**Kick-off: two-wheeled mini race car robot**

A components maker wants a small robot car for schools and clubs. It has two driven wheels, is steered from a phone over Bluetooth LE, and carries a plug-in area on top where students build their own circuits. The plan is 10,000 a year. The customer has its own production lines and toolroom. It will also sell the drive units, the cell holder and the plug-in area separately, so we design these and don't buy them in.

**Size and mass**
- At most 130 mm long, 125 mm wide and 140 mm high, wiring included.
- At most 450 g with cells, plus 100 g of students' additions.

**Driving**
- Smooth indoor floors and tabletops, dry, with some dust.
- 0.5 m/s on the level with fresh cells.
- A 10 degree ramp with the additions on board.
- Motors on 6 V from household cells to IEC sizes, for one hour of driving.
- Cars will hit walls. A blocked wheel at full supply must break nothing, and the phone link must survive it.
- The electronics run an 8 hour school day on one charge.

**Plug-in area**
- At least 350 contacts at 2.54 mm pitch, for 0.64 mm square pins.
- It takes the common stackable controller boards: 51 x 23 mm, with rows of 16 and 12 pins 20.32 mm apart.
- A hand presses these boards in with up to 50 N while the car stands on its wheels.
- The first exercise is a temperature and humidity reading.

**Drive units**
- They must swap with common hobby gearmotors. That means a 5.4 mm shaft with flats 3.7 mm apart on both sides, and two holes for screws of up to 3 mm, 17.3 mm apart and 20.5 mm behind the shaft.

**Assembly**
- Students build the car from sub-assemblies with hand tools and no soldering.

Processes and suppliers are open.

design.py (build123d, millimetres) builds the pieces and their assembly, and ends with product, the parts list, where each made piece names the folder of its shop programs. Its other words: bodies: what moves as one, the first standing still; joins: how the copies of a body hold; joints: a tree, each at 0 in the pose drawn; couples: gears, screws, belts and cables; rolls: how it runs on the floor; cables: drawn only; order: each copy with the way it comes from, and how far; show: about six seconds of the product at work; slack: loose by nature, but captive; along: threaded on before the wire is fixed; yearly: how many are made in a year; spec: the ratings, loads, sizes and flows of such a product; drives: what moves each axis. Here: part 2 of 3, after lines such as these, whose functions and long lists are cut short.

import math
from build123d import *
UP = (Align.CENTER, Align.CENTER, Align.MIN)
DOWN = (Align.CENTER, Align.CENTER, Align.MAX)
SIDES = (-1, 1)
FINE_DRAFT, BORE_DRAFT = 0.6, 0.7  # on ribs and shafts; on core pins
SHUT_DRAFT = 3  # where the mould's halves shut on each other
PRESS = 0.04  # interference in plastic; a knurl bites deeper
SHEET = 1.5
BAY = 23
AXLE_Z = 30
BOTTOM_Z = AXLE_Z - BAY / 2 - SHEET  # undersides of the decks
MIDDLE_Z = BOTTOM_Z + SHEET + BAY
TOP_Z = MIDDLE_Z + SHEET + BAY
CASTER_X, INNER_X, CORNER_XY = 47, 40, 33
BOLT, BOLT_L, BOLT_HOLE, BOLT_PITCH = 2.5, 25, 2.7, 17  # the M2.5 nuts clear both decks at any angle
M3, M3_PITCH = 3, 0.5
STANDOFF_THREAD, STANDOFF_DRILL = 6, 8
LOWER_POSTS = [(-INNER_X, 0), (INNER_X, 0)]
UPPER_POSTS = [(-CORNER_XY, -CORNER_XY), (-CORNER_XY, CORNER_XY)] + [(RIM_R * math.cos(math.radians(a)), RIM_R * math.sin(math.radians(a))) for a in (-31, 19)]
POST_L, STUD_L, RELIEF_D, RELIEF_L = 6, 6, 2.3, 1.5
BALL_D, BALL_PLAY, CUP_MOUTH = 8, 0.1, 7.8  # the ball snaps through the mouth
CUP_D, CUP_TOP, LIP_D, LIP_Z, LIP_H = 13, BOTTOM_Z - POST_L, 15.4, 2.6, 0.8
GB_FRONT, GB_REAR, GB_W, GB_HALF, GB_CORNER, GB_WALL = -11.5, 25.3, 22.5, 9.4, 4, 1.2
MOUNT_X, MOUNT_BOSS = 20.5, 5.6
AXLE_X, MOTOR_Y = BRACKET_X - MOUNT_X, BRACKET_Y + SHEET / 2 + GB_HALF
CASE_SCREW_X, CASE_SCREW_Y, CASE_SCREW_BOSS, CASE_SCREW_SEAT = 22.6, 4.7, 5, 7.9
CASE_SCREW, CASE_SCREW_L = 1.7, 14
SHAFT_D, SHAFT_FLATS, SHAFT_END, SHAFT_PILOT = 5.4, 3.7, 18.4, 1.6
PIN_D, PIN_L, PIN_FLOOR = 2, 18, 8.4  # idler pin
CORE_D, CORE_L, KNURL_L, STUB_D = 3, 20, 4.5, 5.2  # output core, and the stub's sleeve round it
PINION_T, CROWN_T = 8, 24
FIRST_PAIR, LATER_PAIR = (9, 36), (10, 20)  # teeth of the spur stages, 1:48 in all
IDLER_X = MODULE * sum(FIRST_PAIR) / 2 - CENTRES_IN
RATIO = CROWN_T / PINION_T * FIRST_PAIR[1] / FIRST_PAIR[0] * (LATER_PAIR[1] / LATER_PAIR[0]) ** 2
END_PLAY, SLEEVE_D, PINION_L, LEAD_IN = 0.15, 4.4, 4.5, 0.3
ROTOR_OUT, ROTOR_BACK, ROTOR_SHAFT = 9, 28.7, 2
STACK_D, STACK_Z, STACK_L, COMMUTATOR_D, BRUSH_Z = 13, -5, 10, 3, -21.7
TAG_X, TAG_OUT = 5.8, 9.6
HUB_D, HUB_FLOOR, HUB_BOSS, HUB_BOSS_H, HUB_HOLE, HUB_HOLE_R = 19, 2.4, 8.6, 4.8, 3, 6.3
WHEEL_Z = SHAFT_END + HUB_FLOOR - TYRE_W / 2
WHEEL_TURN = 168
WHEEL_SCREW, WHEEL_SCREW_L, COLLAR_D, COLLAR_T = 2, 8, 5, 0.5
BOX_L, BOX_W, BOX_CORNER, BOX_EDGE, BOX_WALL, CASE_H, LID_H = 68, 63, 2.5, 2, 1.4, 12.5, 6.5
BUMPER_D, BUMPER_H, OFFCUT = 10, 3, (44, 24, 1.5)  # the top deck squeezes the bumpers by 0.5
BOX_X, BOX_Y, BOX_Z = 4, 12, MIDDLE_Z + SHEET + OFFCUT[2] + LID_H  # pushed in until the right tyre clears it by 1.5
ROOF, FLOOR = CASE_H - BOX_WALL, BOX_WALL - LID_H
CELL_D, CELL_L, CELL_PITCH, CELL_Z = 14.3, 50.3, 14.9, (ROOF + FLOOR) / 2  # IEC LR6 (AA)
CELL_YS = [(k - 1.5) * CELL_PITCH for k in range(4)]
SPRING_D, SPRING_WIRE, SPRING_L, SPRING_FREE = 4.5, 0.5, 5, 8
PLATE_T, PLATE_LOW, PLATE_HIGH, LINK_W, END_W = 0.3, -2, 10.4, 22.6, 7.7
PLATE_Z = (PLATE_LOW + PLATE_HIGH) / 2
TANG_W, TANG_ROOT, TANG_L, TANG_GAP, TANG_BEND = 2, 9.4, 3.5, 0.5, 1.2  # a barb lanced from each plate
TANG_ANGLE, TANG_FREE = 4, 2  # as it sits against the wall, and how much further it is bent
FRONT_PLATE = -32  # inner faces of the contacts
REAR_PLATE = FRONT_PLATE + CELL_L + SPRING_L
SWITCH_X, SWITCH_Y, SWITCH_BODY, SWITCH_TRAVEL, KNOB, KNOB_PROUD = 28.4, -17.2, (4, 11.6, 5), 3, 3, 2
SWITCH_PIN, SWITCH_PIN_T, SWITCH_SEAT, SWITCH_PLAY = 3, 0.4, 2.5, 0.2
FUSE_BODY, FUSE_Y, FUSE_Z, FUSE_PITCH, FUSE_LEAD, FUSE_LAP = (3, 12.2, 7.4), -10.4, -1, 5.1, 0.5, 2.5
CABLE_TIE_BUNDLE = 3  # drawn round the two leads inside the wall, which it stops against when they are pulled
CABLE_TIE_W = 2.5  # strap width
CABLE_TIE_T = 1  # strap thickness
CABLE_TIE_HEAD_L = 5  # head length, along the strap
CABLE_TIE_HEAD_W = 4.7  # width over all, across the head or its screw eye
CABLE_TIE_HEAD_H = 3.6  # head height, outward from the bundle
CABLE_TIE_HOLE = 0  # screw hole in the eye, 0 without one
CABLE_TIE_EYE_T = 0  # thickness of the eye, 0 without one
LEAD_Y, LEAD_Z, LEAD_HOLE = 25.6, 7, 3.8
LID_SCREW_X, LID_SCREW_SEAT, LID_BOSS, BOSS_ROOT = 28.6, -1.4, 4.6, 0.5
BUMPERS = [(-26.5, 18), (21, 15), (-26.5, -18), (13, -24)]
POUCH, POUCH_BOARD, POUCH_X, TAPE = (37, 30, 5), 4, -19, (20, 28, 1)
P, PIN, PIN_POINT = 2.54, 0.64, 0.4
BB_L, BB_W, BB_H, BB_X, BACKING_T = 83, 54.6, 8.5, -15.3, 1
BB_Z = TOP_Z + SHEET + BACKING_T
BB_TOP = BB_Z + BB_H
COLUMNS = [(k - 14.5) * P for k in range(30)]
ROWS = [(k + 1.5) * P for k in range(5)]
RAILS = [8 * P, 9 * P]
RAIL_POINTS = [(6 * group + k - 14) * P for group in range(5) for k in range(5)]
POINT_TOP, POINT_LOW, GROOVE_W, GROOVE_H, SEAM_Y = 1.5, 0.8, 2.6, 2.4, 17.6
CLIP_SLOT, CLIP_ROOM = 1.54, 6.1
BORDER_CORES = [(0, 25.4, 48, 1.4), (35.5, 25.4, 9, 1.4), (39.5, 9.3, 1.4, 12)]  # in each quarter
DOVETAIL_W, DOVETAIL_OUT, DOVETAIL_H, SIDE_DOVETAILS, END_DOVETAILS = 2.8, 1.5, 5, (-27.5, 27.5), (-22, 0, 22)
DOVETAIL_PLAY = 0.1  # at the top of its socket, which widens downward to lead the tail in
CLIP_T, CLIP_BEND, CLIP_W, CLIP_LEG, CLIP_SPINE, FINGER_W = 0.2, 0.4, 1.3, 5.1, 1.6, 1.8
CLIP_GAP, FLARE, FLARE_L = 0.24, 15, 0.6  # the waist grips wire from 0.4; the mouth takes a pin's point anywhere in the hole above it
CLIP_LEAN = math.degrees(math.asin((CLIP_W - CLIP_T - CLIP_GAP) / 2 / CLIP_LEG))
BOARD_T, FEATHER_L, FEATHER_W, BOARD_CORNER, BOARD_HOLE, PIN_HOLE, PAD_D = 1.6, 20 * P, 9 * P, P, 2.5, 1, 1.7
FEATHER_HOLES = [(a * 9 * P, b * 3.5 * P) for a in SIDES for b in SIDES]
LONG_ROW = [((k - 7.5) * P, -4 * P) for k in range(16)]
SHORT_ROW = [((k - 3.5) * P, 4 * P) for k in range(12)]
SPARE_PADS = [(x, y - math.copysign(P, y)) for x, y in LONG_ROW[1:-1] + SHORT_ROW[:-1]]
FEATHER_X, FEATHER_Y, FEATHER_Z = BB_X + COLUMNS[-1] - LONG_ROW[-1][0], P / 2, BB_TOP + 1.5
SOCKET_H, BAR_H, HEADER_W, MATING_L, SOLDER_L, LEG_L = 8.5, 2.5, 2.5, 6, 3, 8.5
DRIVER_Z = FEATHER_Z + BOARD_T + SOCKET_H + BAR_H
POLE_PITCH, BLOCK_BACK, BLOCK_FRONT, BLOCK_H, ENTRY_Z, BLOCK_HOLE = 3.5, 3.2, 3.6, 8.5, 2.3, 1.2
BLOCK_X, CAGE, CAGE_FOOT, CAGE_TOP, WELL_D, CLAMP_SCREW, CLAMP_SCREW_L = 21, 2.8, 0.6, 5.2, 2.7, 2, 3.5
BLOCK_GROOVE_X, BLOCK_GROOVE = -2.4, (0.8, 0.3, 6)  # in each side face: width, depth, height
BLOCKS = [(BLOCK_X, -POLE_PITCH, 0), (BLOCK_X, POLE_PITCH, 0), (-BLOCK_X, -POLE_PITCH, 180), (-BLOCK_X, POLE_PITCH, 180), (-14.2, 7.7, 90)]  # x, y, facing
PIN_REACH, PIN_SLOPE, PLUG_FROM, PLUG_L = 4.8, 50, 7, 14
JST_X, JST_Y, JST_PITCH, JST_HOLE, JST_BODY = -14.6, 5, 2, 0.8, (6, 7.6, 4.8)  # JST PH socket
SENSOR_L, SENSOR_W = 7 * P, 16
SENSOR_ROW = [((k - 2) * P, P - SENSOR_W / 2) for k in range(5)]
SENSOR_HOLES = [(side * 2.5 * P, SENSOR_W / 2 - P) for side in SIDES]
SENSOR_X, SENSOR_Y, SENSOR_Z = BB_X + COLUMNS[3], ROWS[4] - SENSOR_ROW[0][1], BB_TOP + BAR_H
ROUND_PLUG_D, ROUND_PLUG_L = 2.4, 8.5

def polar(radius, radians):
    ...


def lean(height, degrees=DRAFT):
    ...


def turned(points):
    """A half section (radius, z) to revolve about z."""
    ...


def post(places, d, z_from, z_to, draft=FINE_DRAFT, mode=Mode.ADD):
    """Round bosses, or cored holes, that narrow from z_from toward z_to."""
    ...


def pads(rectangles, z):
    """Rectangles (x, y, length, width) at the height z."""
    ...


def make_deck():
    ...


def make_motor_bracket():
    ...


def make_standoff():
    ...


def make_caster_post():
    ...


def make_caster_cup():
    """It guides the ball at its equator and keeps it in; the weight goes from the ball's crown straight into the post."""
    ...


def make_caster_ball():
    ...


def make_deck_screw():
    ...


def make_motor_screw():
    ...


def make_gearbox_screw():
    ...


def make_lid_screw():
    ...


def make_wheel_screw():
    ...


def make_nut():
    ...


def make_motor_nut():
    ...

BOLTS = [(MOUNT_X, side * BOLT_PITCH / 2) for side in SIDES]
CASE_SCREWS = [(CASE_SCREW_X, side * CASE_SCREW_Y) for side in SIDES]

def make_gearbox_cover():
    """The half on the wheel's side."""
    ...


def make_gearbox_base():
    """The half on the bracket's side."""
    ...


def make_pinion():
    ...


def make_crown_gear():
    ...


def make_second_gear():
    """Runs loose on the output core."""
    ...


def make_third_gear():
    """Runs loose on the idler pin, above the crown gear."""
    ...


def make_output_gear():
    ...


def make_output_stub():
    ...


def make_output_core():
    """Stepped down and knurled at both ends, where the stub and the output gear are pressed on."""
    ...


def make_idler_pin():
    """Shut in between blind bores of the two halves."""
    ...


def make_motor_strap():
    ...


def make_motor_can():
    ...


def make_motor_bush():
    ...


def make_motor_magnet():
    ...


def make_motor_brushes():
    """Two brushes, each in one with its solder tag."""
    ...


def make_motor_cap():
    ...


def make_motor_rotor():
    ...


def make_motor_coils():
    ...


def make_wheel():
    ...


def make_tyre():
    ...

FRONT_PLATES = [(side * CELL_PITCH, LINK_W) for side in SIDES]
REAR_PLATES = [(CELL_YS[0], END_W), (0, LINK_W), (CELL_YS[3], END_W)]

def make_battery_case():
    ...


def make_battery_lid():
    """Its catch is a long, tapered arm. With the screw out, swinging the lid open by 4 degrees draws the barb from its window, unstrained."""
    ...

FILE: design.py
def contact_plate(width):
    """x runs toward the case's roof. The barb points away from it, so it slides in and digs in when it is pulled."""
    root, bend = TANG_ROOT - PLATE_Z, TANG_BEND + PLATE_T / 2
    with BuildPart() as plate:
        with BuildSketch():
            RectangleRounded(PLATE_HIGH - PLATE_LOW, width, 1)
            with Locations((root - (TANG_L + TANG_GAP) / 2, 0)):
                Rectangle(TANG_L + TANG_GAP, TANG_W + 2 * TANG_GAP, mode=Mode.SUBTRACT)
        extrude(amount=PLATE_T)
        with BuildSketch(Plane.XZ):
            with BuildLine():
                knee = JernArc((root, PLATE_T / 2), (-1, 0), bend, -TANG_ANGLE)
                PolarLine(knee @ 1, TANG_L - knee.length, direction=knee % 1)
            trace(line_width=PLATE_T)
        extrude(amount=TANG_W / 2, both=True)
    return plate.part


def make_link_contact():
    return contact_plate(LINK_W)


def make_end_contact():
    return contact_plate(END_W)


def make_cell_spring():
    with BuildPart() as spring:
        Cylinder(SPRING_D / 2, SPRING_L, align=UP)
        Cylinder(SPRING_D / 2 - SPRING_WIRE, SPRING_L, align=UP, mode=Mode.SUBTRACT)
    return spring.part


def make_aa_cell():
    with BuildPart() as cell:
        Cylinder(CELL_D / 2, CELL_L - 1.2, align=UP)
        chamfer(cell.edges().filter_by(GeomType.CIRCLE), 0.4)
        Cylinder(2.55, CELL_L, align=UP)
    return cell.part


def make_switch_body():
    with BuildPart() as body:
        Box(*SWITCH_BODY, align=DOWN)
        Box(KNOB + 0.1, KNOB + SWITCH_TRAVEL, 0.4, align=DOWN, mode=Mode.SUBTRACT)
        with Locations((0, 0, -0.4)):
            Box(KNOB + 0.5, KNOB + SWITCH_TRAVEL + 0.4, 1.2, align=DOWN, mode=Mode.SUBTRACT)
        with Locations([(0, k * SWITCH_TRAVEL, -SWITCH_BODY[2]) for k in (-1, 0, 1)]):
            Box(SWITCH_PIN_T, 1, SWITCH_PIN, align=DOWN)
    return body.part


def make_switch_knob():
    with BuildPart() as knob:
        with Locations((0, 0, -0.45)):
            Box(KNOB, KNOB, BOX_WALL + KNOB_PROUD + 0.45, align=UP)
            Box(KNOB + 0.4, KNOB + 0.4, 1.1, align=DOWN)
        with Locations([(0, k * 0.9, BOX_WALL + KNOB_PROUD) for k in (-1, 0, 1)]):
            Box(KNOB, 0.4, 0.4, mode=Mode.SUBTRACT)
    return knob.part


PIN_TIPS = ROOF - SWITCH_BODY[2] - SWITCH_PIN


def make_fuse():
    """Resettable; its own leads lie along the plus contact and the switch's outer pin."""
    upper, lower, feed = FUSE_Z + FUSE_PITCH / 2, FUSE_Z - FUSE_PITCH / 2, SWITCH_Y - SWITCH_TRAVEL
    x, back = SWITCH_X - (SWITCH_PIN_T + FUSE_LEAD) / 2, REAR_PLATE + PLATE_T + FUSE_LEAD / 2
    to_switch = [(x, FUSE_Y, upper), (x, feed, upper), (x, feed, PIN_TIPS + FUSE_LAP)]
    to_contact = [(x, FUSE_Y, lower), (x, CELL_YS[0], lower), (x, CELL_YS[0], FUSE_Z), (back, CELL_YS[0], FUSE_Z), (back, CELL_YS[0] + FUSE_LAP + 1, FUSE_Z)]
    with BuildPart() as fuse:
        with Locations((x, FUSE_Y, FUSE_Z)):
            Box(*FUSE_BODY)
        fillet(fuse.edges(), 0.5)
        for points in (to_switch, to_contact):
            with BuildLine() as lead:
                FilletPolyline(*points, radius=1)
            with BuildSketch(Plane(points[0], z_dir=(0, -1, 0))):
                Circle(FUSE_LEAD / 2)
            sweep(path=lead.line)
    return fuse.part


def make_cable_tie_tie():
    r = CABLE_TIE_BUNDLE / 2
    with BuildPart() as tie:
        with Locations((-r - CABLE_TIE_T / 2, 0, -r - CABLE_TIE_HEAD_H / 2)):
            Box(CABLE_TIE_HEAD_L, CABLE_TIE_HEAD_W, CABLE_TIE_HEAD_H)
            fillet(tie.edges().filter_by(Axis.Z), CABLE_TIE_HEAD_L / 5)
            fillet(tie.faces().sort_by(Axis.Z)[0].edges(), CABLE_TIE_T / 3)
            Box(CABLE_TIE_T * 2, CABLE_TIE_W + 0.6, CABLE_TIE_HEAD_H, mode=Mode.SUBTRACT)  # the slot for the tail
            Box(CABLE_TIE_T, CABLE_TIE_W, CABLE_TIE_HEAD_H)  # the tail, cut flush
        with BuildSketch(Plane.XZ):  # the strap leaves the head sideways and comes back down into it
            Circle(r + CABLE_TIE_T)
            with Locations((-(r + CABLE_TIE_T) / 2, -(r + CABLE_TIE_T) / 2)):
                Rectangle(r + CABLE_TIE_T, r + CABLE_TIE_T)
            Circle(r, mode=Mode.SUBTRACT)
            with Locations((-r / 2, -r / 2)):
                Rectangle(r, r, mode=Mode.SUBTRACT)
        extrude(amount=CABLE_TIE_W / 2, both=True)
        if CABLE_TIE_HOLE:  # the screw eye below the head, its back flush with the head's side, so that the tail runs along the wall
            with BuildSketch(Plane((-r - CABLE_TIE_T / 2 - CABLE_TIE_HEAD_L / 2, 0, -r - CABLE_TIE_HEAD_H - CABLE_TIE_HOLE), (0, 1, 0), (1, 0, 0))):
                Circle(CABLE_TIE_HOLE)
                with Locations((0, CABLE_TIE_HOLE / 2 + 0.5)):
                    Rectangle(1.4 * CABLE_TIE_HOLE, CABLE_TIE_HOLE + 1)
                Circle(CABLE_TIE_HOLE / 2, mode=Mode.SUBTRACT)
            extrude(amount=CABLE_TIE_EYE_T)
    return tie.part


def make_bumper():
    with BuildPart() as bumper:
        revolve(turned([(0, 0), (BUMPER_D / 2, 0), (BUMPER_D / 2 - 0.65, -BUMPER_H), (0, -BUMPER_H)]), Axis.Z)
    return bumper.part


def pad(length, width, thick):
    with BuildPart() as sheet:
        with BuildSketch():
            RectangleRounded(length, width, 1)
        extrude(amount=thick)
    return sheet.part


def make_offcut():
    return pad(*OFFCUT)


def make_cell_tape():
    return pad(*TAPE)


def make_logic_cell():
    with BuildPart() as cell:
        with Locations((POUCH_BOARD / 2, 0, 0)):
            Box(POUCH[0] - POUCH_BOARD, POUCH[1], POUCH[2], align=DOWN)
        fillet(cell.edges().filter_by(Axis.X), 1.5)
    return cell.part


def make_cell_board():
    """The cell's protection board under its amber tape."""
    with BuildPart() as board:
        with Locations(((POUCH_BOARD - POUCH[0]) / 2, 0, 0)):
            Box(POUCH_BOARD, POUCH[1] - 1, POUCH[2] - 0.6, align=DOWN)
        fillet(board.edges().group_by(Axis.X)[0], 1)
    return board.part


# Breadboard

def dovetails(sides, ends, play):
    """Dovetails that point to -y along the side at y = sides, and to +x along the end at x = ends."""
    neck, wide = DOVETAIL_W / 2 - 0.4 + play, DOVETAIL_W / 2 + play
    shape = [(-0.5, -neck), (0.2, -neck), (DOVETAIL_OUT + play, -wide), (DOVETAIL_OUT + play, wide), (0.2, neck), (-0.5, neck)]
    with BuildSketch() as outline:
        with Locations([Location((x, sides, 0), -90) for x in SIDE_DOVETAILS] + [Location((ends, y, 0)) for y in END_DOVETAILS]):
            Polygon(*shape, align=None)
    return outline.sketch


def dovetail_sockets():
    """Where the dovetails of a next breadboard go in from below."""
    play = DOVETAIL_PLAY + lean(DOVETAIL_H, SHUT_DRAFT) - lean(DOVETAIL_H, FINE_DRAFT)
    with BuildPart() as sockets:
        extrude(dovetails(BB_W / 2, -BB_L / 2, play), DOVETAIL_H + 0.1, taper=SHUT_DRAFT)
    return sockets.part


def tapered(length, width, z, height, taper):
    with BuildPart() as plug:
        extrude(pads([(0, 0, length, width)], z), height, taper=taper)
    return plug.part


def make_breadboard():
    points = [(x, side * y) for side in SIDES for xs, ys in ((COLUMNS, ROWS), (RAIL_POINTS, RAILS)) for x in xs for y in ys]
    funnel = math.degrees(math.atan((POINT_TOP - POINT_LOW) / 2 / (BB_H - CLIP_ROOM)))
    with BuildPart() as body:
        with BuildSketch():
            RectangleRounded(BB_L, BB_W, 0.6)
        extrude(amount=BB_H, taper=FINE_DRAFT)
        extrude(dovetails(-BB_W / 2, BB_L / 2, 0), DOVETAIL_H, taper=FINE_DRAFT)
        add(dovetail_sockets(), mode=Mode.SUBTRACT)
        extrude(pads([(0, 0, BB_L + 1, GROOVE_W)], BB_H), -GROOVE_H, taper=3, mode=Mode.SUBTRACT)
        extrude(pads([(0, side * SEAM_Y, BB_L + 1, 0.6) for side in SIDES], BB_H), -0.3, taper=30, mode=Mode.SUBTRACT)
        extrude(pads([(0, 0, 30 * P, GROOVE_W - 0.2)], 0), BB_H - GROOVE_H - 1.5, taper=FINE_DRAFT, mode=Mode.SUBTRACT)
        long_slots = [(0, side * y, length, width) for side in SIDES for y, length, width in [(SEAM_Y, 30 * P, 1.8)] + [(y, 29 * P + 0.1, CLIP_SLOT) for y in RAILS]]
        long_slots += sorted({(a * x, b * y, length, width) for x, y, length, width in BORDER_CORES for a in SIDES for b in SIDES})
        extrude(pads(long_slots, 0), CLIP_ROOM, taper=FINE_DRAFT, mode=Mode.SUBTRACT)
        with Locations([(x, side * ROWS[2]) for x in COLUMNS for side in SIDES]):
            add(tapered(CLIP_SLOT, 5 * P + 0.1, 0, CLIP_ROOM, FINE_DRAFT), mode=Mode.SUBTRACT)
        with Locations(points):
            add(tapered(POINT_TOP, POINT_TOP, BB_H, CLIP_ROOM - BB_H, funnel), mode=Mode.SUBTRACT)
    return body.part


def spring_clip(fingers):
    """A channel along x whose sides lean in to a waist, flare to take the pin, and are slit into a pair of fingers under each point."""
    corner = Vector(CLIP_W / 2, CLIP_T / 2)
    waist = corner + Vector(polar(CLIP_LEG, math.radians(90 + CLIP_LEAN)))
    side = [corner, waist, waist + Vector(polar(FLARE_L, math.radians(90 - FLARE)))]
    with BuildPart() as clip:
        with BuildSketch(Plane.YZ):
            with BuildLine():
                FilletPolyline(*[(-v.X, v.Y) for v in side[::-1]], *side, radius=CLIP_BEND + CLIP_T / 2)
            trace(line_width=CLIP_T)
        extrude(amount=(fingers[-1] - fingers[0] + FINGER_W) / 2, both=True)
        slits = [((a + b) / 2, 0, b - a - FINGER_W, 2 * CLIP_W) for a, b in zip(fingers, fingers[1:])]
        extrude(pads(slits, CLIP_SPINE), CLIP_ROOM, mode=Mode.SUBTRACT)
    return clip.part


CLIP_POINTS = [y - ROWS[2] for y in ROWS]


def make_contact_clip():
    return spring_clip(CLIP_POINTS)


def make_rail_strip():
    return spring_clip(RAIL_POINTS)


def make_backing():
    return pad(BB_L - 1, BB_W - 1, BACKING_T)


# Boards, headers and plugs

BLOCK_PINS = [[(x + polar(side * POLE_PITCH / 2, math.radians(facing + 90))[0], y + polar(side * POLE_PITCH / 2, math.radians(facing + 90))[1]) for side in SIDES] for x, y, facing in BLOCKS]
JST_PINS = [(JST_X + side * JST_PITCH / 2, JST_Y) for side in SIDES]


def bare_board(length, width, holes):
    with BuildPart() as board:
        with BuildSketch():
            RectangleRounded(length, width, BOARD_CORNER)
            for places, d in holes:
                with Locations(places):
                    Circle(d / 2, mode=Mode.SUBTRACT)
        extrude(amount=BOARD_T)
    return board.part


def make_controller():
    return bare_board(FEATHER_L, FEATHER_W, [(FEATHER_HOLES, BOARD_HOLE), (LONG_ROW + SHORT_ROW, PIN_HOLE), (JST_PINS, JST_HOLE)])


def make_driver():
    return bare_board(FEATHER_L, FEATHER_W, [(FEATHER_HOLES, BOARD_HOLE), (LONG_ROW + SHORT_ROW + SPARE_PADS, PIN_HOLE), (sum(BLOCK_PINS, []), BLOCK_HOLE)])


def make_sensor():
    return bare_board(SENSOR_L, SENSOR_W, [(SENSOR_HOLES, BOARD_HOLE), (SENSOR_ROW, PIN_HOLE)])


def squares(row, side):
    return [(x, y, side, side) for x, y in row]


def pointed(row, z_from, z_to):
    """Square pins that end below in a point."""
    extrude(pads(squares(row, PIN), z_from), z_to + PIN_POINT - z_from)
    extrude(pads(squares(row, PIN), z_to + PIN_POINT), -PIN_POINT, taper=25)


def socket_strip(row):
    """Stacking header on a board's top face, z = 0."""
    with BuildPart() as strip:
        extrude(pads([((row[0][0] + row[-1][0]) / 2, row[0][1], len(row) * P, HEADER_W)], 0), SOCKET_H)
        extrude(pads(squares(row, PIN - PRESS), SOCKET_H), -MATING_L - 0.5, mode=Mode.SUBTRACT)
        extrude(pads(squares(row, 2 * PIN), SOCKET_H), -0.3, taper=45, mode=Mode.SUBTRACT)
    return strip.part


def socket_legs(row):
    with BuildPart() as legs:
        pointed(row, 0, -LEG_L)
    return legs.part


def header_bar(row):
    """The bar of a pin header under a board's bottom face, z = 0, notched between the pins."""
    with BuildPart() as bar:
        with BuildSketch():
            with Locations(((row[0][0] + row[-1][0]) / 2, row[0][1])):
                Rectangle(len(row) * P, HEADER_W)
            with Locations([(x + P / 2, y + side * HEADER_W / 2) for x, y in row[:-1] for side in SIDES]):
                RegularPolygon(0.4, 4, mode=Mode.SUBTRACT)
            with Locations(row):
                Rectangle(PIN, PIN, mode=Mode.SUBTRACT)
        extrude(amount=-BAR_H)
    return bar.part


def header_pins(row):
    with BuildPart() as pins:
        pointed(row, SOLDER_L, -BAR_H - MATING_L)
    return pins.part


def make_long_socket():
    return socket_strip(LONG_ROW)


def make_short_socket():
    return socket_strip(SHORT_ROW)


def make_long_socket_legs():
    return socket_legs(LONG_ROW)


def make_short_socket_legs():
    return socket_legs(SHORT_ROW)


def make_long_header():
    return header_bar(LONG_ROW)


def make_short_header():
    return header_bar(SHORT_ROW)


def make_sensor_header():
    return header_bar(SENSOR_ROW)


def make_long_header_pins():
    return header_pins(LONG_ROW)


def make_short_header_pins():
    return header_pins(SHORT_ROW)


def make_sensor_header_pins():
    return header_pins(SENSOR_ROW)


def make_solder():
    """The fillets round the driver's header pins, on its top face."""
    with BuildPart() as fillets:
        post(LONG_ROW + SHORT_ROW, PAD_D, 0, 1, 20)
        extrude(pads(squares(LONG_ROW + SHORT_ROW, PIN), 0), 1, mode=Mode.SUBTRACT)
    return fillets.part


POLES = [(0, side * POLE_PITCH / 2) for side in SIDES]


def make_terminal_block():
    """Two poles; the wires enter from +x."""
    with BuildPart() as block:
        with BuildSketch(Plane.XZ):
            Polygon((-BLOCK_BACK, 0), (BLOCK_FRONT, 0), (BLOCK_FRONT, CAGE_TOP + 0.3), (2, BLOCK_H), (-BLOCK_BACK + 0.3, BLOCK_H), (-BLOCK_BACK, BLOCK_H - 2.5), align=None)
        extrude(amount=POLE_PITCH, both=True)
        extrude(pads([(BLOCK_FRONT - 2, y, 2 * BLOCK_FRONT, CAGE) for _, y in POLES], CAGE_FOOT), CAGE_TOP - CAGE_FOOT, mode=Mode.SUBTRACT)
        post(POLES, BLOCK_HOLE - 0.2, 0, CAGE_FOOT, 0, Mode.SUBTRACT)
        post(POLES, WELL_D, CAGE_TOP, BLOCK_H, 0, Mode.SUBTRACT)
        extrude(pads([(-2.1, y, 0.5, 2.2) for _, y in POLES], BLOCK_H), -1, mode=Mode.SUBTRACT)
        wide, deep, high = BLOCK_GROOVE
        extrude(pads([(BLOCK_GROOVE_X, side * POLE_PITCH, wide, 2 * deep) for side in SIDES], 0), high, mode=Mode.SUBTRACT)
    return block.part


def make_terminal_clamps():
    """Each pole's tapped cage and solder pin."""
    with BuildPart() as clamps:
        extrude(pads([(0.2, y, 4.4, CAGE) for _, y in POLES], CAGE_FOOT), CAGE_TOP - CAGE_FOOT)
        extrude(pads([(0.6, y, 4.4, CAGE - 0.6) for _, y in POLES], ENTRY_Z - PIN / 2), 1.6, mode=Mode.SUBTRACT)
        post(POLES, CLAMP_SCREW, ENTRY_Z, CAGE_TOP, 0, Mode.SUBTRACT)
        post(POLES, BLOCK_HOLE - 0.2, CAGE_FOOT, -3.3, 0)
    return clamps.part


def make_terminal_screw():
    """Its tip, at z = 0, bears on the pin or wire."""
    with BuildPart() as screw:
        post([(0, 0)], CLAMP_SCREW, 0, CLAMP_SCREW_L, 0)
        post([(0, 0)], WELL_D - 0.2, CLAMP_SCREW_L, CLAMP_SCREW_L + 1.4, 0)
        extrude(pads([(0, 0, WELL_D, 0.5)], CLAMP_SCREW_L + 1.4), -0.6, mode=Mode.SUBTRACT)
    return screw.part


PAIR = [(0, side * P / 2) for side in SIDES]


def make_bent_pins():
    """Two header pins along z, whose upper ends are bent over by 50 degrees to enter the terminals."""
    turn = math.radians(PIN_SLOPE)
    tip = polar(PIN_REACH + 1, math.pi / 2 + turn)
    with BuildPart() as pins:
        for _, y in PAIR:
            with BuildSketch(Plane.XZ.offset(-y)):
                with BuildLine():
                    FilletPolyline((0, -PLUG_FROM - 4), (0, 0), tip, radius=0.8)
                trace(line_width=PIN)
            extrude(amount=PIN / 2, both=True)
    return pins.part


def make_bent_pin_bar():
    with BuildPart() as bar:
        extrude(pads([(0, 0, HEADER_W, 2 * P)], -1.4), -BAR_H)
        chamfer(bar.edges().filter_by(Axis.Z), 0.4)
        extrude(pads(squares(PAIR, PIN), 0), -PLUG_FROM, mode=Mode.SUBTRACT)
    return bar.part


def make_motor_plug():
    """Two-way socket housing on a motor's leads; its mouth is at z = 0."""
    with BuildPart() as plug:
        Box(HEADER_W, 2 * P, PLUG_L, align=DOWN)
        extrude(pads(squares(PAIR, PIN - PRESS), 0), -MATING_L, mode=Mode.SUBTRACT)
        extrude(pads(squares(PAIR, 1.7), -PLUG_L), 4, mode=Mode.SUBTRACT)
        extrude(pads([(HEADER_W / 2, y, 1, 1.6) for _, y in PAIR], -3.5), -2, mode=Mode.SUBTRACT)  # latch windows
        extrude(pads([(HEADER_W / 2, y + side * 0.7, 0.8, 0.25) for _, y in PAIR for side in SIDES], -5.5), -3.5, mode=Mode.SUBTRACT)
    return plug.part


def make_square_plug():
    with BuildPart() as plug:
        Box(ROUND_PLUG_D, ROUND_PLUG_D, PLUG_L, align=UP)
        extrude(pads([(0, -ROUND_PLUG_D / 2, 1.5, 0.8)], 3.5), 2, mode=Mode.SUBTRACT)  # latch window
        extrude(pads([(side * 0.65, -ROUND_PLUG_D / 2, 0.2, 0.6) for side in SIDES], 5.5), 3.5, mode=Mode.SUBTRACT)
        extrude(pads(squares([(0, 0)], 1.7), PLUG_L), -3, mode=Mode.SUBTRACT)
        pointed([(0, 0)], 0, -MATING_L)
    return plug.part


def make_round_plug():
    with BuildPart() as plug:
        Cylinder(ROUND_PLUG_D / 2, ROUND_PLUG_L, align=UP)
        fillet(plug.edges().filter_by(GeomType.CIRCLE), 0.3)
        Cylinder(PIN / 2, MATING_L, align=DOWN)
        chamfer(plug.edges().sort_by(Axis.Z)[0], PIN_POINT / 2)
    return plug.part


def make_cell_socket():
    """JST PH, two poles, side entry from +y; its pins are at y = 0."""
    width, depth, high = JST_BODY
    with BuildPart() as socket:
        extrude(pads([(0, depth / 2 - 1.3, width, depth)], 0), high)
        extrude(pads([(0, depth - 1.3, width - 1.2, 10)], 0.6), high - 1.2, mode=Mode.SUBTRACT)
        extrude(pads([(0, depth - 1.3, 1.2, 7)], 1), high, mode=Mode.SUBTRACT)  # keyway
        extrude(pads([(side * JST_PITCH / 2, 0, 0.5, 0.5) for side in SIDES], 0), -3)
    return socket.part


def make_cell_plug():
    width, depth, high = JST_BODY
    mouth = depth - 1.3
    with BuildPart() as plug:
        extrude(pads([(0, mouth - 2.4, width - 1.2 + PRESS, 5.2)], 0.6), high - 1.2)
        extrude(pads([(0, mouth + 1, width - 0.2, 1.6)], 0.3), high - 0.6)
        extrude(pads([(0, mouth - 1.4, 1, 3.2)], 1), high - 1.1)  # key
    return plug.part


# Places

DRIVES = [Location((AXLE_X, side * MOTOR_Y, AXLE_Z), (-90 * side, 0, 0)) for side in SIDES]  # left, right
SPUN = Rot(0, 0, WHEEL_TURN)
FLIP = Rot(180, 0, 0)
IDLER = Pos(IDLER_X, 0, 0)
MOTOR = Location(Plane((GB_REAR, 0, 0), x_dir=(0, -1, 0), z_dir=(-1, 0, 0)))
BOX = Pos(BOX_X, BOX_Y, BOX_Z)
ALONG_X, AGAINST_X = Rot(0, 90, 0), Rot(0, -90, 0)
FRONT_WAY, REAR_WAY = AGAINST_X, ALONG_X * Rot(0, 0, 180)  # each contact's back is toward its wall
SPRINGS = [BOX * Pos(REAR_PLATE if k % 2 else FRONT_PLATE, y, CELL_Z) * (AGAINST_X if k % 2 else ALONG_X) for k, y in enumerate(CELL_YS)]
TIE = Location(Plane((BOX_L / 2 - BOX_WALL - lean(LEAD_Z + 1) - CABLE_TIE_HEAD_W / 2, LEAD_Y, LEAD_Z), x_dir=(0, 0, 1), z_dir=(0, 1, 0)))
BREADBOARD = Pos(BB_X, 0, BB_Z)
CONTROLLER, DRIVER, SENSOR = Pos(FEATHER_X, FEATHER_Y, FEATHER_Z), Pos(FEATHER_X, FEATHER_Y, DRIVER_Z), Pos(SENSOR_X, SENSOR_Y, SENSOR_Z)
ON_BOARD = Pos(0, 0, BOARD_T)
TERMINALS = [DRIVER * Location((x, y, BOARD_T), facing) for x, y, facing in BLOCKS]
BENDS = [place * Pos(PIN_REACH, 0, ENTRY_Z) * Rot(0, PIN_SLOPE - 90, 0) for place in TERMINALS[:2]]
JST = CONTROLLER * Pos(JST_X, JST_Y, BOARD_T)
POUCH_AT = Location((POUCH_X, 0, MIDDLE_Z - TAPE[2]), 90)
# Jumpers (column, row): 3.3 V and data have square plugs, ground and clock round ones
SENSOR_JUMPERS = ROWS[2]
SQUARE_POINTS = [(15, -ROWS[4]), (1, SENSOR_JUMPERS), (29, ROWS[4]), (5, SENSOR_JUMPERS)]
ROUND_POINTS = [(17, -ROWS[4]), (3, SENSOR_JUMPERS), (28, ROWS[4]), (4, SENSOR_JUMPERS)]
SQUARE_PLUGS, ROUND_PLUGS = ([Pos(BB_X + COLUMNS[k], y, BB_TOP) for k, y in points] for points in (SQUARE_POINTS, ROUND_POINTS))

if __name__ == "__main__":
    deck, standoff, deck_screw = make_deck(), make_standoff(), make_deck_screw()
    bracket, motor_screw, motor_nut, wheel, tyre, wheel_screw = make_motor_bracket(), make_motor_screw(), make_motor_nut(), make_wheel(), make_tyre(), make_wheel_screw()
    base, cover, gearbox_screw, strap, pin, core = make_gearbox_base(), make_gearbox_cover(), make_gearbox_screw(), make_motor_strap(), make_idler_pin(), make_output_core()
    pinion, crown, second, third, output, stub = make_pinion(), make_crown_gear(), make_second_gear(), make_third_gear(), make_output_gear(), make_output_stub()
    can, cap, bush, magnet, brushes, rotor, coils = make_motor_can(), make_motor_cap(), make_motor_bush(), make_motor_magnet(), make_motor_brushes(), make_motor_rotor(), make_motor_coils()
    link, end, spring, cell, bumper = make_link_contact(), make_end_contact(), make_cell_spring(), make_aa_cell(), make_bumper()
    clip, rail, block, clamps, clamp_screw = make_contact_clip(), make_rail_strip(), make_terminal_block(), make_terminal_clamps(), make_terminal_screw()
    bent_pins, pin_bar, motor_plug, square_plug, round_plug = make_bent_pins(), make_bent_pin_bar(), make_motor_plug(), make_square_plug(), make_round_plug()

    bays = [(BOTTOM_Z, LOWER_POSTS), (MIDDLE_Z, UPPER_POSTS)]
    assembly = Compound(children=[
        *[Pos(0, 0, z) * deck for z in (BOTTOM_Z, MIDDLE_Z, TOP_Z)],  # Deck
        *[Pos(x, y, z + SHEET) * standoff for z, posts in bays for x, y in posts],  # Standoff
        *[Pos(x, y, z) * FLIP * deck_screw for z, posts in bays for x, y in posts],  # Deck screw
        *[Pos(x, y, z + BAY + 2 * SHEET) * deck_screw for z, posts in bays for x, y in posts],  # Deck screw
        Pos(CASTER_X, 0, CUP_TOP) * make_caster_post(),  # Caster post-1
        Pos(CASTER_X, 0, 0) * make_caster_cup(),  # Caster cup-1
        Pos(CASTER_X, 0, BALL_D / 2) * make_caster_ball(),  # Caster ball-1
        *[at * Pos(MOUNT_X, 0, -GB_HALF - SHEET) * bracket for at in DRIVES],  # Motor bracket
        *[at * Pos(x, y, GB_HALF) * motor_screw for at in DRIVES for x, y in BOLTS],  # Motor screw
        *[at * Pos(x, y, -GB_HALF - SHEET) * FLIP * motor_nut for at in DRIVES for x, y in BOLTS],  # Motor nut
        Pos(CASTER_X, 0, BOTTOM_Z + SHEET) * Rot(0, 0, 30) * make_nut(),  # Nut-1
        *[at * FLIP * base for at in DRIVES],  # Gearbox base
        *[at * cover for at in DRIVES],  # Gearbox cover
        *[at * Pos(x, y, CASE_SCREW_SEAT) * gearbox_screw for at in DRIVES for x, y in CASE_SCREWS],  # Gearbox screw
        *[at * strap for at in DRIVES],  # Motor strap
        *[at * IDLER * Pos(0, 0, -PIN_FLOOR) * pin for at in DRIVES],  # Idler pin
        *[at * Pos(0, 0, -CORE_L / 2) * core for at in DRIVES],  # Output core
        *[at * MOTOR * Pos(0, 0, ROTOR_OUT - PINION_L) * Rot(0, 0, 180 / PINION_T) * pinion for at in DRIVES],  # Pinion
        *[at * IDLER * crown for at in DRIVES],  # Crown gear
        *[at * Rot(0, 0, 180) * second for at in DRIVES],  # Second gear
        *[at * IDLER * third for at in DRIVES],  # Third gear
        *[at * SPUN * output for at in DRIVES],  # Output gear
        *[at * SPUN * FLIP * stub for at in DRIVES],  # Output stub
        *[at * MOTOR * can for at in DRIVES],  # Motor can
        *[at * MOTOR * cap for at in DRIVES],  # Motor cap
        *[at * MOTOR * bush for at in DRIVES],  # Motor bush
        *[at * MOTOR * Rot(0, 0, turn) * magnet for at in DRIVES for turn in (0, 180)],  # Motor magnet
        *[at * MOTOR * brushes for at in DRIVES],  # Motor brushes
        *[at * MOTOR * rotor for at in DRIVES],  # Motor rotor
        *[at * MOTOR * coils for at in DRIVES],  # Motor coils
        *[at * SPUN * Pos(0, 0, WHEEL_Z) * wheel for at in DRIVES],  # Wheel
        *[at * SPUN * Pos(0, 0, WHEEL_Z) * tyre for at in DRIVES],  # Tyre
        *[at * SPUN * Pos(0, 0, SHAFT_END + HUB_FLOOR) * wheel_screw for at in DRIVES],  # Wheel screw
        BOX * make_battery_case(),  # Battery case-1
        BOX * make_battery_lid(),  # Battery lid-1
        BOX * Pos(LID_SCREW_X, 0, LID_SCREW_SEAT) * FLIP * make_lid_screw(),  # Lid screw-1
        *[BOX * Pos(FRONT_PLATE, y, PLATE_Z) * FRONT_WAY * link for y, _ in FRONT_PLATES],  # Link contact
        BOX * Pos(REAR_PLATE, 0, PLATE_Z) * REAR_WAY * link,  # Link contact-3
        *[BOX * Pos(REAR_PLATE, y, PLATE_Z) * REAR_WAY * end for y, _ in REAR_PLATES[::2]],  # End contact
        *[at * spring for at in SPRINGS],  # Cell spring
        *[at * Pos(0, 0, SPRING_L) * cell for at in SPRINGS],  # AA cell
        BOX * Pos(SWITCH_X, SWITCH_Y, ROOF) * make_switch_body(),  # Switch body-1
        BOX * Pos(SWITCH_X, SWITCH_Y + SWITCH_TRAVEL / 2, ROOF) * make_switch_knob(),  # Switch knob-1
        BOX * make_fuse(),  # Fuse-1
        BOX * TIE * make_cable_tie_tie(),  # Lead tie-1
        *[BOX * Pos(x, y, CASE_H) * FLIP * bumper for x, y in BUMPERS],  # Bumper
        BOX * Pos(0, 0, -LID_H) * FLIP * make_offcut(),  # Offcut-1
        POUCH_AT * Pos(POUCH_BOARD / 2, 0, 0) * make_cell_tape(),  # Cell tape-1
        POUCH_AT * make_logic_cell(),  # Logic cell-1
        POUCH_AT * make_cell_board(),  # Cell protection-1
        BREADBOARD * make_breadboard(),  # Breadboard-1
        BREADBOARD * Pos(0, 0, -BACKING_T) * make_backing(),  # Backing-1
        *[BREADBOARD * Location((x, side * ROWS[2], 0), 90) * clip for side in SIDES for x in COLUMNS],  # Contact clip
        *[BREADBOARD * Pos(0, side * y, 0) * rail for side in SIDES for y in RAILS],  # Rail strip
        CONTROLLER * make_controller(),  # Controller-1
        CONTROLLER * ON_BOARD * make_long_socket(),  # Long socket-1
        CONTROLLER * ON_BOARD * make_long_socket_legs(),  # Long socket legs-1
        CONTROLLER * ON_BOARD * make_short_socket(),  # Short socket-1
        CONTROLLER * ON_BOARD * make_short_socket_legs(),  # Short socket legs-1
        JST * make_cell_socket(),  # Cell socket-1
        JST * make_cell_plug(),  # Cell plug-1
        DRIVER * make_driver(),  # Driver-1
        DRIVER * make_long_header(),  # Long header-1
        DRIVER * make_long_header_pins(),  # Long header pins-1
        DRIVER * make_short_header(),  # Short header-1
        DRIVER * make_short_header_pins(),  # Short header pins-1
        DRIVER * ON_BOARD * make_solder(),  # Solder-1
        *[at * block for at in TERMINALS],  # Terminal block
        *[at * clamps for at in TERMINALS],  # Terminal clamps
        *[at * Pos(x, y, ENTRY_Z + PIN / 2) * clamp_screw for at in TERMINALS for x, y in POLES],  # Terminal screw
        *[at * bent_pins for at in BENDS],  # Bent pins
        *[at * pin_bar for at in BENDS],  # Bent pin bar
        *[at * Pos(0, 0, -PLUG_FROM) * motor_plug for at in BENDS],  # Motor plug
        SENSOR * make_sensor(),  # Sensor-1
        SENSOR * make_sensor_header(),  # Sensor header-1
        SENSOR * make_sensor_header_pins(),  # Sensor header pins-1
        *[at * square_plug for at in SQUARE_PLUGS],  # Square jumper plug
        *[at * round_plug for at in ROUND_PLUGS],  # Round jumper plug
    ])


def made(folder, material, finish, **more):
    return {"folder": folder, "material": material, "finish": finish, **more}


def bought(name, material, finish, grams, **more):
    return {"bought": name, "material": material, "finish": finish, "grams": grams, **more}


def copies(name, *numbers):
    return [f"{name}-{n}" for n in numbers]


def thread(male, z_from, z_to):
    return {"male": male, "d": M3, "pitch": M3_PITCH, "from": [0, 0, z_from], "to": [0, 0, z_to]}


def point(place, x=0, y=0, z=0):
    return [round(v, 2) for v in (place * Pos(x, y, z)).position]


def wire(d, colour, *points):
    """A lead on the frame through points; at each it heads from the point before to the point after."""
    ways = [(Vector(*points[min(k + 1, len(points) - 1)]) - Vector(*points[max(k - 1, 0)])).normalized() for k in range(len(points))]
    return {"d": d, "finish": f"{colour} plastic", "through": [["frame", list(at), [round(v, 2) for v in way]] for at, way in zip(points, ways)]}


def jumper(colour, plugs, length, *between):
    start, end = ([point(plug, z=length + rise) for rise in (0, 3)] for plug in plugs)
    return wire(1.3, colour, *start, *between, *end[::-1])


def motor_lead(k, pole, tag, colour, *between):
    """From a motor's plug to its solder tag."""
    start = [point(BENDS[k], 0, pole * P / 2, -PLUG_FROM - PLUG_L - out) for out in (-3, 1)]
    end = [point(DRIVES[k] * MOTOR, tag * TAG_X, -TAG_OUT - out, BRUSH_Z) for out in (2.5, 0)]
    return wire(1.2, colour, *start, *between, *end)


def gear_train(side, n):
    """Bodies, joints and couples of one gearmotor."""
    at, forward = DRIVES[n - 1], [0, -1, 0]
    wheel, third, second, crown, rotor = (f"{side} {name}" for name in ("wheel", "third gear", "second gear", "crown gear", "rotor"))
    members = {wheel: ["Output gear", "Output core", "Output stub", "Wheel", "Tyre", "Wheel screw"], third: ["Third gear"], second: ["Second gear"],
               crown: ["Crown gear"], rotor: ["Motor rotor", "Motor coils", "Pinion"]}
    axes = {wheel: (point(at), forward), third: (point(at * IDLER), forward), second: (point(at), forward), crown: (point(at * IDLER), forward), rotor: (point(at * MOTOR), [1, 0, 0])}
    later, first = -LATER_PAIR[1] / LATER_PAIR[0], -FIRST_PAIR[1] / FIRST_PAIR[0]
    meshes = [(third, wheel, later, "Third gear", "Output gear"), (second, third, later, "Second gear", "Third gear"), (crown, second, first, "Crown gear", "Second gear"),
              (rotor, crown, -SIDES[n - 1] * CROWN_T / PINION_T, "Pinion", "Crown gear")]
    return ({body: [f"{name}-{n}" for name in names] for body, names in members.items()},
            [{"name": body, "type": "hinge", "on": "frame", "moves": body, "at": centre, "axis": axis} for body, (centre, axis) in axes.items()],
            [{"follows": follows, "drive": drive, "ratio": ratio, "between": [f"{a}-{n}", f"{b}-{n}"]} for follows, drive, ratio, a, b in meshes])


def put(names, way=None, travel=30, **more):
    return {"put": names, **({"from": way, "travel": travel} if way else {}), **more}


def drive_steps(n):
    """One gearmotor with its bracket and wheel."""
    out, inward, rear = [0, SIDES[n - 1], 0], [0, -SIDES[n - 1], 0], [1, 0, 0]
    one = lambda *names: [f"{name}-{n}" for name in names]
    two = lambda name: copies(name, 2 * n - 1, 2 * n)
    return [
        {"group": f"motor {n}", "steps": [put(one("Motor can", "Motor cap", "Motor bush", "Motor brushes", "Motor rotor", "Motor coils") + two("Motor magnet")), put(one("Pinion"), [-1, 0, 0], 10)]},
        {"group": f"stub {n}", "steps": [put(one("Output stub")), put(one("Output core"), out)]},
        {"group": f"wheel {n}", "steps": [put(one("Wheel")), put(one("Tyre"), out, 12)]},
        {"group": f"drive {n}", "steps": [
            put(one("Gearbox base")), put(one("Idler pin"), out), put([f"@stub {n}"], out), put(one("Crown gear"), out), put([f"@motor {n}"], out), put(one("Second gear"), out),
            put(one("Third gear"), out), put(one("Output gear"), out), put(one("Gearbox cover"), out), put(two("Gearbox screw"), out), put(one("Motor strap"), rear),
            put(two("Motor screw"), out), put(one("Motor bracket"), inward), put(two("Motor nut"), inward, 10), put([f"@wheel {n}"], out), put(one("Wheel screw"), out)]},
    ]


def clip_under(column, y):
    return f"Contact clip-{column + 1 + len(COLUMNS) * (y > 0)}"


MOTOR_130 = "small brushed DC motor 130, 3-6 V, 9600 rpm, 1.5 A stalled, knurled shaft end"
SWITCH = "slide switch SPDT, 11.6 x 4, 3 mm travel, 30 V 3 A"
POUCH_CELL = "lithium pouch cell 503035, 3.7 V, 0.5 Ah, with protection board"
TERMINAL = "terminal block, 2 poles, pcb 3.5 mm, 1 mm2, 125 V, 6 A"
BENT_PAIR = "pin header 1x2, 2.54 mm pitch, long pins, bent"
HEADERS = {"Long socket": ("stacking header, female 1x16", "legs", 16), "Short socket": ("stacking header, female 1x12", "legs", 12),
           "Long header": ("pin header 1x16", "pins", 16), "Short header": ("pin header 1x12", "pins", 12), "Sensor header": ("pin header 1x5", "pins", 5)}
YELLOW, WHITE, BLACK, DECK_BLACK = "#ecd955 plastic", "white plastic", "black plastic", "black anodised"
Z_UP, Z_DOWN = [0, 0, 1], [0, 0, -1]
LEFT, RIGHT = gear_train("left", 1), gear_train("right", 2)
CONTACTS = copies("Link contact", 1, 2, 3) + copies("End contact", 1, 2)
SPRUNG = list(enumerate(["Link contact-1", "Link contact-3", "Link contact-2", "End contact-2"], 1))  # each cell spring's number, and its plate
LEAD_OUT = point(BOX, BOX_L / 2, LEAD_Y, LEAD_Z)

product = {
    "name": "Two-wheeled mini race car robot",
    "yearly": 10000,
    "pieces": {
        "Deck": made("deck", "aluminium 5052-H32", DECK_BLACK),
        "Motor bracket": made("motor_bracket", "aluminium 5052-H32", DECK_BLACK),
        "Standoff": made("standoff", "brass C360", "brass", threads=[thread(False, 0, STANDOFF_THREAD), thread(False, BAY, BAY - STANDOFF_THREAD)]),
        "Caster post": made("caster_post", "brass C360", "brass", threads=[thread(True, POST_L + STUD_L, POST_L + RELIEF_L)]),
        "Caster cup": made("caster_cup", "PA6", WHITE),
        "Caster ball": bought(f"acetal ball {BALL_D}, ground", "acetal (POM)", WHITE, 0.38),
        "Deck screw": {"bought": "ISO7045 M3x6"},
        "Motor screw": {"bought": f"ISO7045 M{BOLT}x{BOLT_L}"},
        "Motor nut": {"bought": f"ISO4032 M{BOLT}"},
        "Nut": {"bought": "ISO4032 M3"},
        "Gearbox base": made("gearbox_base", "ABS", YELLOW),
        "Gearbox cover": made("gearbox_cover", "ABS", YELLOW),
        "Gearbox screw": {"bought": f"TAPPING {CASE_SCREW}x{CASE_SCREW_L}"},
        "Motor strap": made("motor_strap", "TPU", "clear", flexible=True),
        "Idler pin": {"bought": f"ISO2338 {PIN_D}x{PIN_L}"},
        "Output core": made("output_core", "cold-heading steel C10C", "steel"),
        "Pinion": made("pinion", "acetal (POM)", WHITE),
        "Crown gear": made("crown_gear", "acetal (POM)", WHITE),
        "Second gear": made("second_gear", "acetal (POM)", WHITE),
        "Third gear": made("third_gear", "acetal (POM)", WHITE),
        "Output gear": made("output_gear", "acetal (POM)", WHITE),
        "Output stub": made("output_stub", "acetal (POM)", WHITE),
        "Motor can": bought(MOTOR_130, "steel", "zinc steel", 5.4),
        "Motor cap": bought(MOTOR_130, "nylon", BLACK, 0.9),
        "Motor bush": bought(MOTOR_130, "sintered bronze", "bronze", 0.25),
        "Motor magnet": bought(MOTOR_130, "ferrite", "dark grey paint", 1.9),
        "Motor brushes": bought(MOTOR_130, "phosphor bronze", "brass", 0.1),
        "Motor rotor": bought(MOTOR_130, "steel", "steel", 5),
        "Motor coils": bought(MOTOR_130, "copper", "copper", 1.8),
        "Wheel": made("wheel", "ABS", BLACK),
        "Tyre": made("tyre", "rubber NR", "black rubber"),
        "Wheel screw": bought(f"self-tapping screw, pan head with collar, {WHEEL_SCREW} x {WHEEL_SCREW_L}", "steel", "zinc steel", 0.3,
                              threads=[{"male": True, "d": WHEEL_SCREW, "pitch": -0.9, "from": [0, 0, 0], "to": [0, 0, -WHEEL_SCREW_L]}]),
        "Battery case": made("battery_case", "ABS", BLACK),
        "Battery lid": made("battery_lid", "ABS", BLACK),
        "Lid screw": {"bought": f"TAPPING {WHEEL_SCREW}x{WHEEL_SCREW_L}"},
        "Link contact": made("link_contact", "spring steel", "nickel", flexible=True),
        "End contact": made("end_contact", "spring steel", "nickel", flexible=True),
        "Cell spring": made("cell_spring", "spring steel", "nickel"),
        "AA cell": {"bought": "CELL AA", "grams": 23},
        "Switch body": bought(SWITCH, "zinc steel", "zinc steel", 0.6),
        "Switch knob": bought(SWITCH, "pom", BLACK, 0.05),
        "Fuse": bought("resettable PTC fuse MF-R090-0-9, 30 V, holds 0.9 A, trips at 1.8 A", "epoxy, tinned copper", "#d8a41c plastic", 0.5),
        "Lead tie": bought("cable tie 2.5 x 100, nylon, 80 N", "pa66", WHITE, 0.3, flexible=True),
        "Bumper": {"bought": f"FOOT {BUMPER_D}x{BUMPER_H}"},
        "Offcut": made("offcut", "rubber NR", "black rubber"),
        "Cell tape": made("cell_tape", "foam", "white foam"),
        "Logic cell": bought(POUCH_CELL, "cell in aluminium foil", "aluminium", 9),
        "Cell protection": bought(POUCH_CELL, "polyimide tape over a board", "#d9920f plastic", 0.9),
        "Breadboard": made("breadboard", "ABS", "#f1f0e6 plastic"),
        "Backing": made("backing", "foam", "white foam"),
        "Contact clip": made("contact_clip", "phosphor bronze", "nickel", flexible=True),
        "Rail strip": made("rail_strip", "phosphor bronze", "nickel", flexible=True),
        "Controller": made("controller", "FR4", BLACK),
        "Driver": made("driver", "FR4", BLACK),
        "Sensor": made("sensor", "FR4", "#1c3f8f plastic"),
        **{name: bought(f"{sold}, 2.54 mm pitch, 3 A", "pbt, glass-filled", BLACK, (0.05 if metal == "legs" else 0.02) * ways) for name, (sold, metal, ways) in HEADERS.items()},
        **{f"{name} {metal}": bought(f"{sold}, 2.54 mm pitch, 3 A", "brass, tinned", "tin", (0.03 if metal == "legs" else 0.04) * ways) for name, (sold, metal, ways) in HEADERS.items()},
        "Solder": bought("solder wire SAC305, flux cored", "tin", "tin", 0.2),
        "Cell socket": bought("JST PH socket S2B-PH-K, 2 poles, 2 mm pitch, 2 A", "nylon, tinned brass", BLACK, 0.2),
        "Cell plug": bought("JST PH plug PHR-2, 2 poles, 2 mm pitch, 2 A", "nylon, tinned brass", WHITE, 0.15),
        "Terminal block": bought(TERMINAL, "nylon", "#3d9be0 plastic", 0.25),
        "Terminal clamps": bought(TERMINAL, "brass, nickel plated", "nickel", 0.6,
                                  threads=[{"male": False, "d": CLAMP_SCREW, "pitch": 0.4, "from": [x, y, CAGE_TOP], "to": [x, y, ENTRY_Z + 1.3]} for x, y in POLES]),
        "Terminal screw": bought("slotted terminal screw M2 x 3.5", "steel", "zinc steel", 0.1, threads=[{"male": True, "d": CLAMP_SCREW, "pitch": 0.4, "from": [0, 0, CLAMP_SCREW_L], "to": [0, 0, 0]}]),
        "Bent pins": bought(BENT_PAIR, "brass, tinned", "tin", 0.12),
        "Bent pin bar": bought(BENT_PAIR, "pbt, glass-filled", BLACK, 0.04),
        "Motor plug": bought("crimp socket plug 1x2, 2.54 mm pitch, 3 A", "nylon, tinned brass", BLACK, 0.3),
        "Square jumper plug": bought("jumper wire plug, square, 0.64 mm pin", "nylon, tinned brass", BLACK, 0.15),
        "Round jumper plug": bought("jumper wire plug, round, 0.64 mm pin", "pvc, tinned brass", BLACK, 0.1),
    },
    "bodies": {"frame": ["Deck-1"], **LEFT[0], **RIGHT[0], "caster ball": ["Caster ball-1"], "switch knob": ["Switch knob-1"]},
    "joins": [
        *[[f"{a}-{n}", f"{b}-{n}", "press"] for n in (1, 2) for a, b in (("Pinion", "Motor rotor"), ("Output core", "Output stub"), ("Output core", "Output gear"))],  # each on a knurl
        ["Caster post-1", "Caster cup-1", "press"],  # on its knurl
        *[[f"Tyre-{n}", f"Wheel-{n}", "press"] for n in (1, 2)],  # stretched over the rim's ridge
        *[[f"Motor strap-{n}", f"{half}-{n}", "snap"] for n in (1, 2) for half in ("Gearbox base", "Gearbox cover")],  # its eyes are pulled over the hooks
        ["Battery lid-1", "Battery case-1", "snap"],  # pushed shut until its catch springs into the window, then screwed
        *[[name, "Battery case-1", "press"] for name in CONTACTS],  # pushed into its slots, where its barb bites into the wall
        ["Switch body-1", "Battery case-1", "glue"],
        *[[f"Cell spring-{n}", plate, "solder"] for n, plate in SPRUNG],  # before the plate goes into the ABS case
        ["Cell protection-1", "Logic cell-1", "solder"],  # to the pouch's tabs, as it is sold
        ["Fuse-1", "End contact-1", "solder"], ["Fuse-1", "Switch body-1", "solder"],
        # Bumpers, offcut, tape and backing are self-adhesive and peel off
        *[[name, "Battery case-1", "glue"] for name in copies("Bumper", 1, 2, 3, 4)],
        ["Offcut-1", "Battery lid-1", "glue"],
        ["Cell tape-1", "Deck-2", "glue"], ["Logic cell-1", "Cell tape-1", "glue"],
        ["Backing-1", "Breadboard-1", "glue"], ["Backing-1", "Deck-3", "glue"],
        *[[name, "Controller-1", "solder"] for name in ("Long socket legs-1", "Short socket legs-1", "Cell socket-1")],
        *[[name, "Driver-1", "solder"] for name in ["Long header pins-1", "Short header pins-1", "Solder-1"] + copies("Terminal clamps", 1, 2, 3, 4, 5)],
        ["Sensor header pins-1", "Sensor-1", "solder"],
        # Plugs are held by their sockets' spring contacts and pull off by hand
        ["Long header pins-1", "Long socket-1", "press"], ["Short header pins-1", "Short socket-1", "press"], ["Cell plug-1", "Cell socket-1", "press"],
        *[[f"Motor plug-{n}", f"Bent pins-{n}", "press"] for n in (1, 2)],
        # Each pin in the breadboard is gripped by its clip, whose fingers it parts by 0.2 each
        *[["Long socket legs-1", clip_under(k, -1), "clamp"] for k in range(len(COLUMNS) - len(LONG_ROW), len(COLUMNS))],
        *[["Short socket legs-1", clip_under(k, 1), "clamp"] for k in range(len(COLUMNS) - len(SHORT_ROW), len(COLUMNS))],
        *[["Sensor header pins-1", clip_under(k + 1, 1), "clamp"] for k in range(len(SENSOR_ROW))],
        *[[f"{kind} jumper plug-{n}", clip_under(k, y), "clamp"] for kind, points in (("Square", SQUARE_POINTS), ("Round", ROUND_POINTS)) for n, (k, y) in enumerate(points, 1)],
    ],
    "joints": [
        *LEFT[1], *RIGHT[1],
        {"name": "caster", "type": "ball", "on": "frame", "moves": "caster ball", "at": [CASTER_X, 0, BALL_D / 2], "axis": [0, -1, 0], "slack": True},
        {"name": "motor switch", "type": "slide", "on": "frame", "moves": "switch knob", "at": point(BOX, SWITCH_X, SWITCH_Y, ROOF), "axis": [0, -1, 0], "range": [0, SWITCH_TRAVEL]},
    ],
    "couples": LEFT[2] + RIGHT[2],
    # 1:48 on the 130 motor at 6 V: 200 rpm unloaded, 0.08 N m stalled, a quarter of that for good
    "drives": [{"joint": f"{side} wheel", "by": [f"Motor can-{n}", f"Motor rotor-{n}"], "rated": 0.02, "peak": 0.08, "speed": 9600 / RATIO * 6, "brake": False} for n, side in ((1, "left"), (2, "right"))],
    "rolls": {"along": [-1, 0, 0], "wheels": [["left wheel", "Tyre-1"], ["right wheel", "Tyre-2"]]},
    # Motor rail: four AA cells, 6 V, 0.8 A running, through the fuse, the box's switch and the twisted pair to the driver's power block and its polarity FET.
    # The supply's 1.1 ohm and the bridge's 0.5 ohm hold one stalled motor to 1.1 A and both to 1.8 A together, which trips the fuse, as does a short.
    # Logic rail: the pouch cell, 3.7 V, 0.05 A, through its JST plug to the controller, whose regulator gives 3.3 V to the headers; USB, 5 V, charges it at 0.1 A.
    # Left motor: channel 3 of the driver (TB6612, 1.2 A, 3.2 A peak), rear block, bent pins, plug and pair. Right motor: channel 4, likewise.
    # The gearmotors lie as a mirrored pair, so red takes output A on the left and output B on the right: forward on both channels runs straight.
    # Sensor: I2C on the controller; red jumper 3.3 V, black ground, white clock, orange data. The driver takes I2C and 3.3 V through the stacking headers.
    # Stop: the box's switch cuts the motor rail. There are no brakes, encoders or fans.
    "cables": [
        jumper("#e0485a", SQUARE_PLUGS[:2], PLUG_L, (-16, -14, 102), (-20, -14, 111.5), (-27.5, -13, 120), (-38, -8.5, 122), (-45.5, 2.5, 108)),
        jumper("black", ROUND_PLUGS[:2], ROUND_PLUG_L, (-8, -14, 95), (-10, -13.5, 101), (-15, -12, 105.5), (-26, -11, 107), (-41, -6, 103), (-45, 4, 94.5)),
        jumper("white", ROUND_PLUGS[2:], ROUND_PLUG_L, (18.5, 15.5, 95), (17, 16.5, 102), (11.5, 15, 110.5), (-3, 11.5, 113), (-17, 9.5, 111.5), (-32, 7.5, 104), (-41.5, 10, 95)),
        jumper("#f5a04a", SQUARE_PLUGS[2:], PLUG_L, (20.5, 16.5, 100), (16, 17, 108.5), (4, 14, 117.5), (-10.5, 12, 118), (-22.5, 10.5, 112), (-33, 10.5, 102)),
        motor_lead(0, -1, 1, "#e8553c", (46.5, -3.5, 77), (52, 2, 80.5), (58, 3, 78.5), (59.5, -2, 75), (52.5, -7, 73.5), (45.6, -9, 71), (45.1, -9, 66.7), (45.6, -9.5, 61), (48.5, -10, 53),
                   (45.2, -11.5, 46), (44.5, -11.5, 42), (43, -12.5, 35), (37, -17, 29)),
        motor_lead(0, 1, -1, "black", (46, -1.3, 76.5), (52, 2, 79.2), (57.3, 2, 77.6), (58.4, -2, 74.3), (52.5, -7, 72.2), (45.8, -10.3, 70.5), (44.8, -10.3, 66.7), (45.3, -10.8, 61), (48.2, -11.3, 53),
                   (44.9, -12.8, 46), (44.2, -12.8, 42), (42.5, -14.5, 38.5), (37, -17, 37)),
        motor_lead(1, -1, 1, "#e8553c", (44.8, 5, 74), (45.4, 7.2, 70), (45.4, 7.2, 66.7), (45.4, 7.2, 55), (45.4, 7.2, 42), (42.5, 9, 37), (37, 17, 36)),
        motor_lead(1, 1, -1, "black", (45, 7.5, 74), (45.2, 8.6, 70), (45.2, 8.6, 66.7), (45.2, 8.6, 55), (45.2, 8.6, 42), (44.5, 10, 34), (38, 16, 25.5)),
        wire(1.4, "#e8553c", point(TERMINALS[4], 1, -POLE_PITCH / 2, ENTRY_Z), point(TERMINALS[4], 7, -POLE_PITCH / 2, ENTRY_Z), (-2.5, 22, 94.8), (10, 28, 99.8), (18, 28.5, 98), (24.5, 26, 92),
             (33, 25.5, 84.5), (38.5, 23.5, 74), (39.6, 23.5, 66.7), (41.5, 27, 60.5), (43, 34, 56.5), (41, LEAD_OUT[1], LEAD_OUT[2] - 0.8), (36, LEAD_OUT[1], LEAD_OUT[2] - 0.8),
             point(BOX, 30.5, LEAD_Y, LEAD_Z - 0.8), point(BOX, 28.2, LEAD_Y, LEAD_Z - 0.8), point(BOX, 26.3, 23, 4.5), point(BOX, 26.8, 17, 3.2), point(BOX, 30.5, 9, 3), point(BOX, 31.7, 0, 3), point(BOX, 31, -14.5, 3.2), point(BOX, SWITCH_X, SWITCH_Y, PIN_TIPS + 0.5)),
        wire(1.4, "black", point(TERMINALS[4], 1, POLE_PITCH / 2, ENTRY_Z), point(TERMINALS[4], 7.5, POLE_PITCH / 2, ENTRY_Z), (-2, 25, 96.6), (9, 29.5, 98.2), (19, 27, 96.5), (25, 27.5, 92.5),
             (32, 24, 84), (38.8, 22, 74), (40.5, 22, 66.7), (43, 26.5, 61.5), (42.5, 34, 58.5), (41, LEAD_OUT[1], LEAD_OUT[2] + 0.8), (36, LEAD_OUT[1], LEAD_OUT[2] + 0.8),
             point(BOX, 30.5, LEAD_Y, LEAD_Z + 0.8), point(BOX, 28.2, LEAD_Y, LEAD_Z + 0.8), point(BOX, 26.3, 27, 5.5), point(BOX, 27, 25.5, 0.5), point(BOX, 26.3, CELL_YS[3], -1), point(BOX, REAR_PLATE + PLATE_T, CELL_YS[3], -1)),
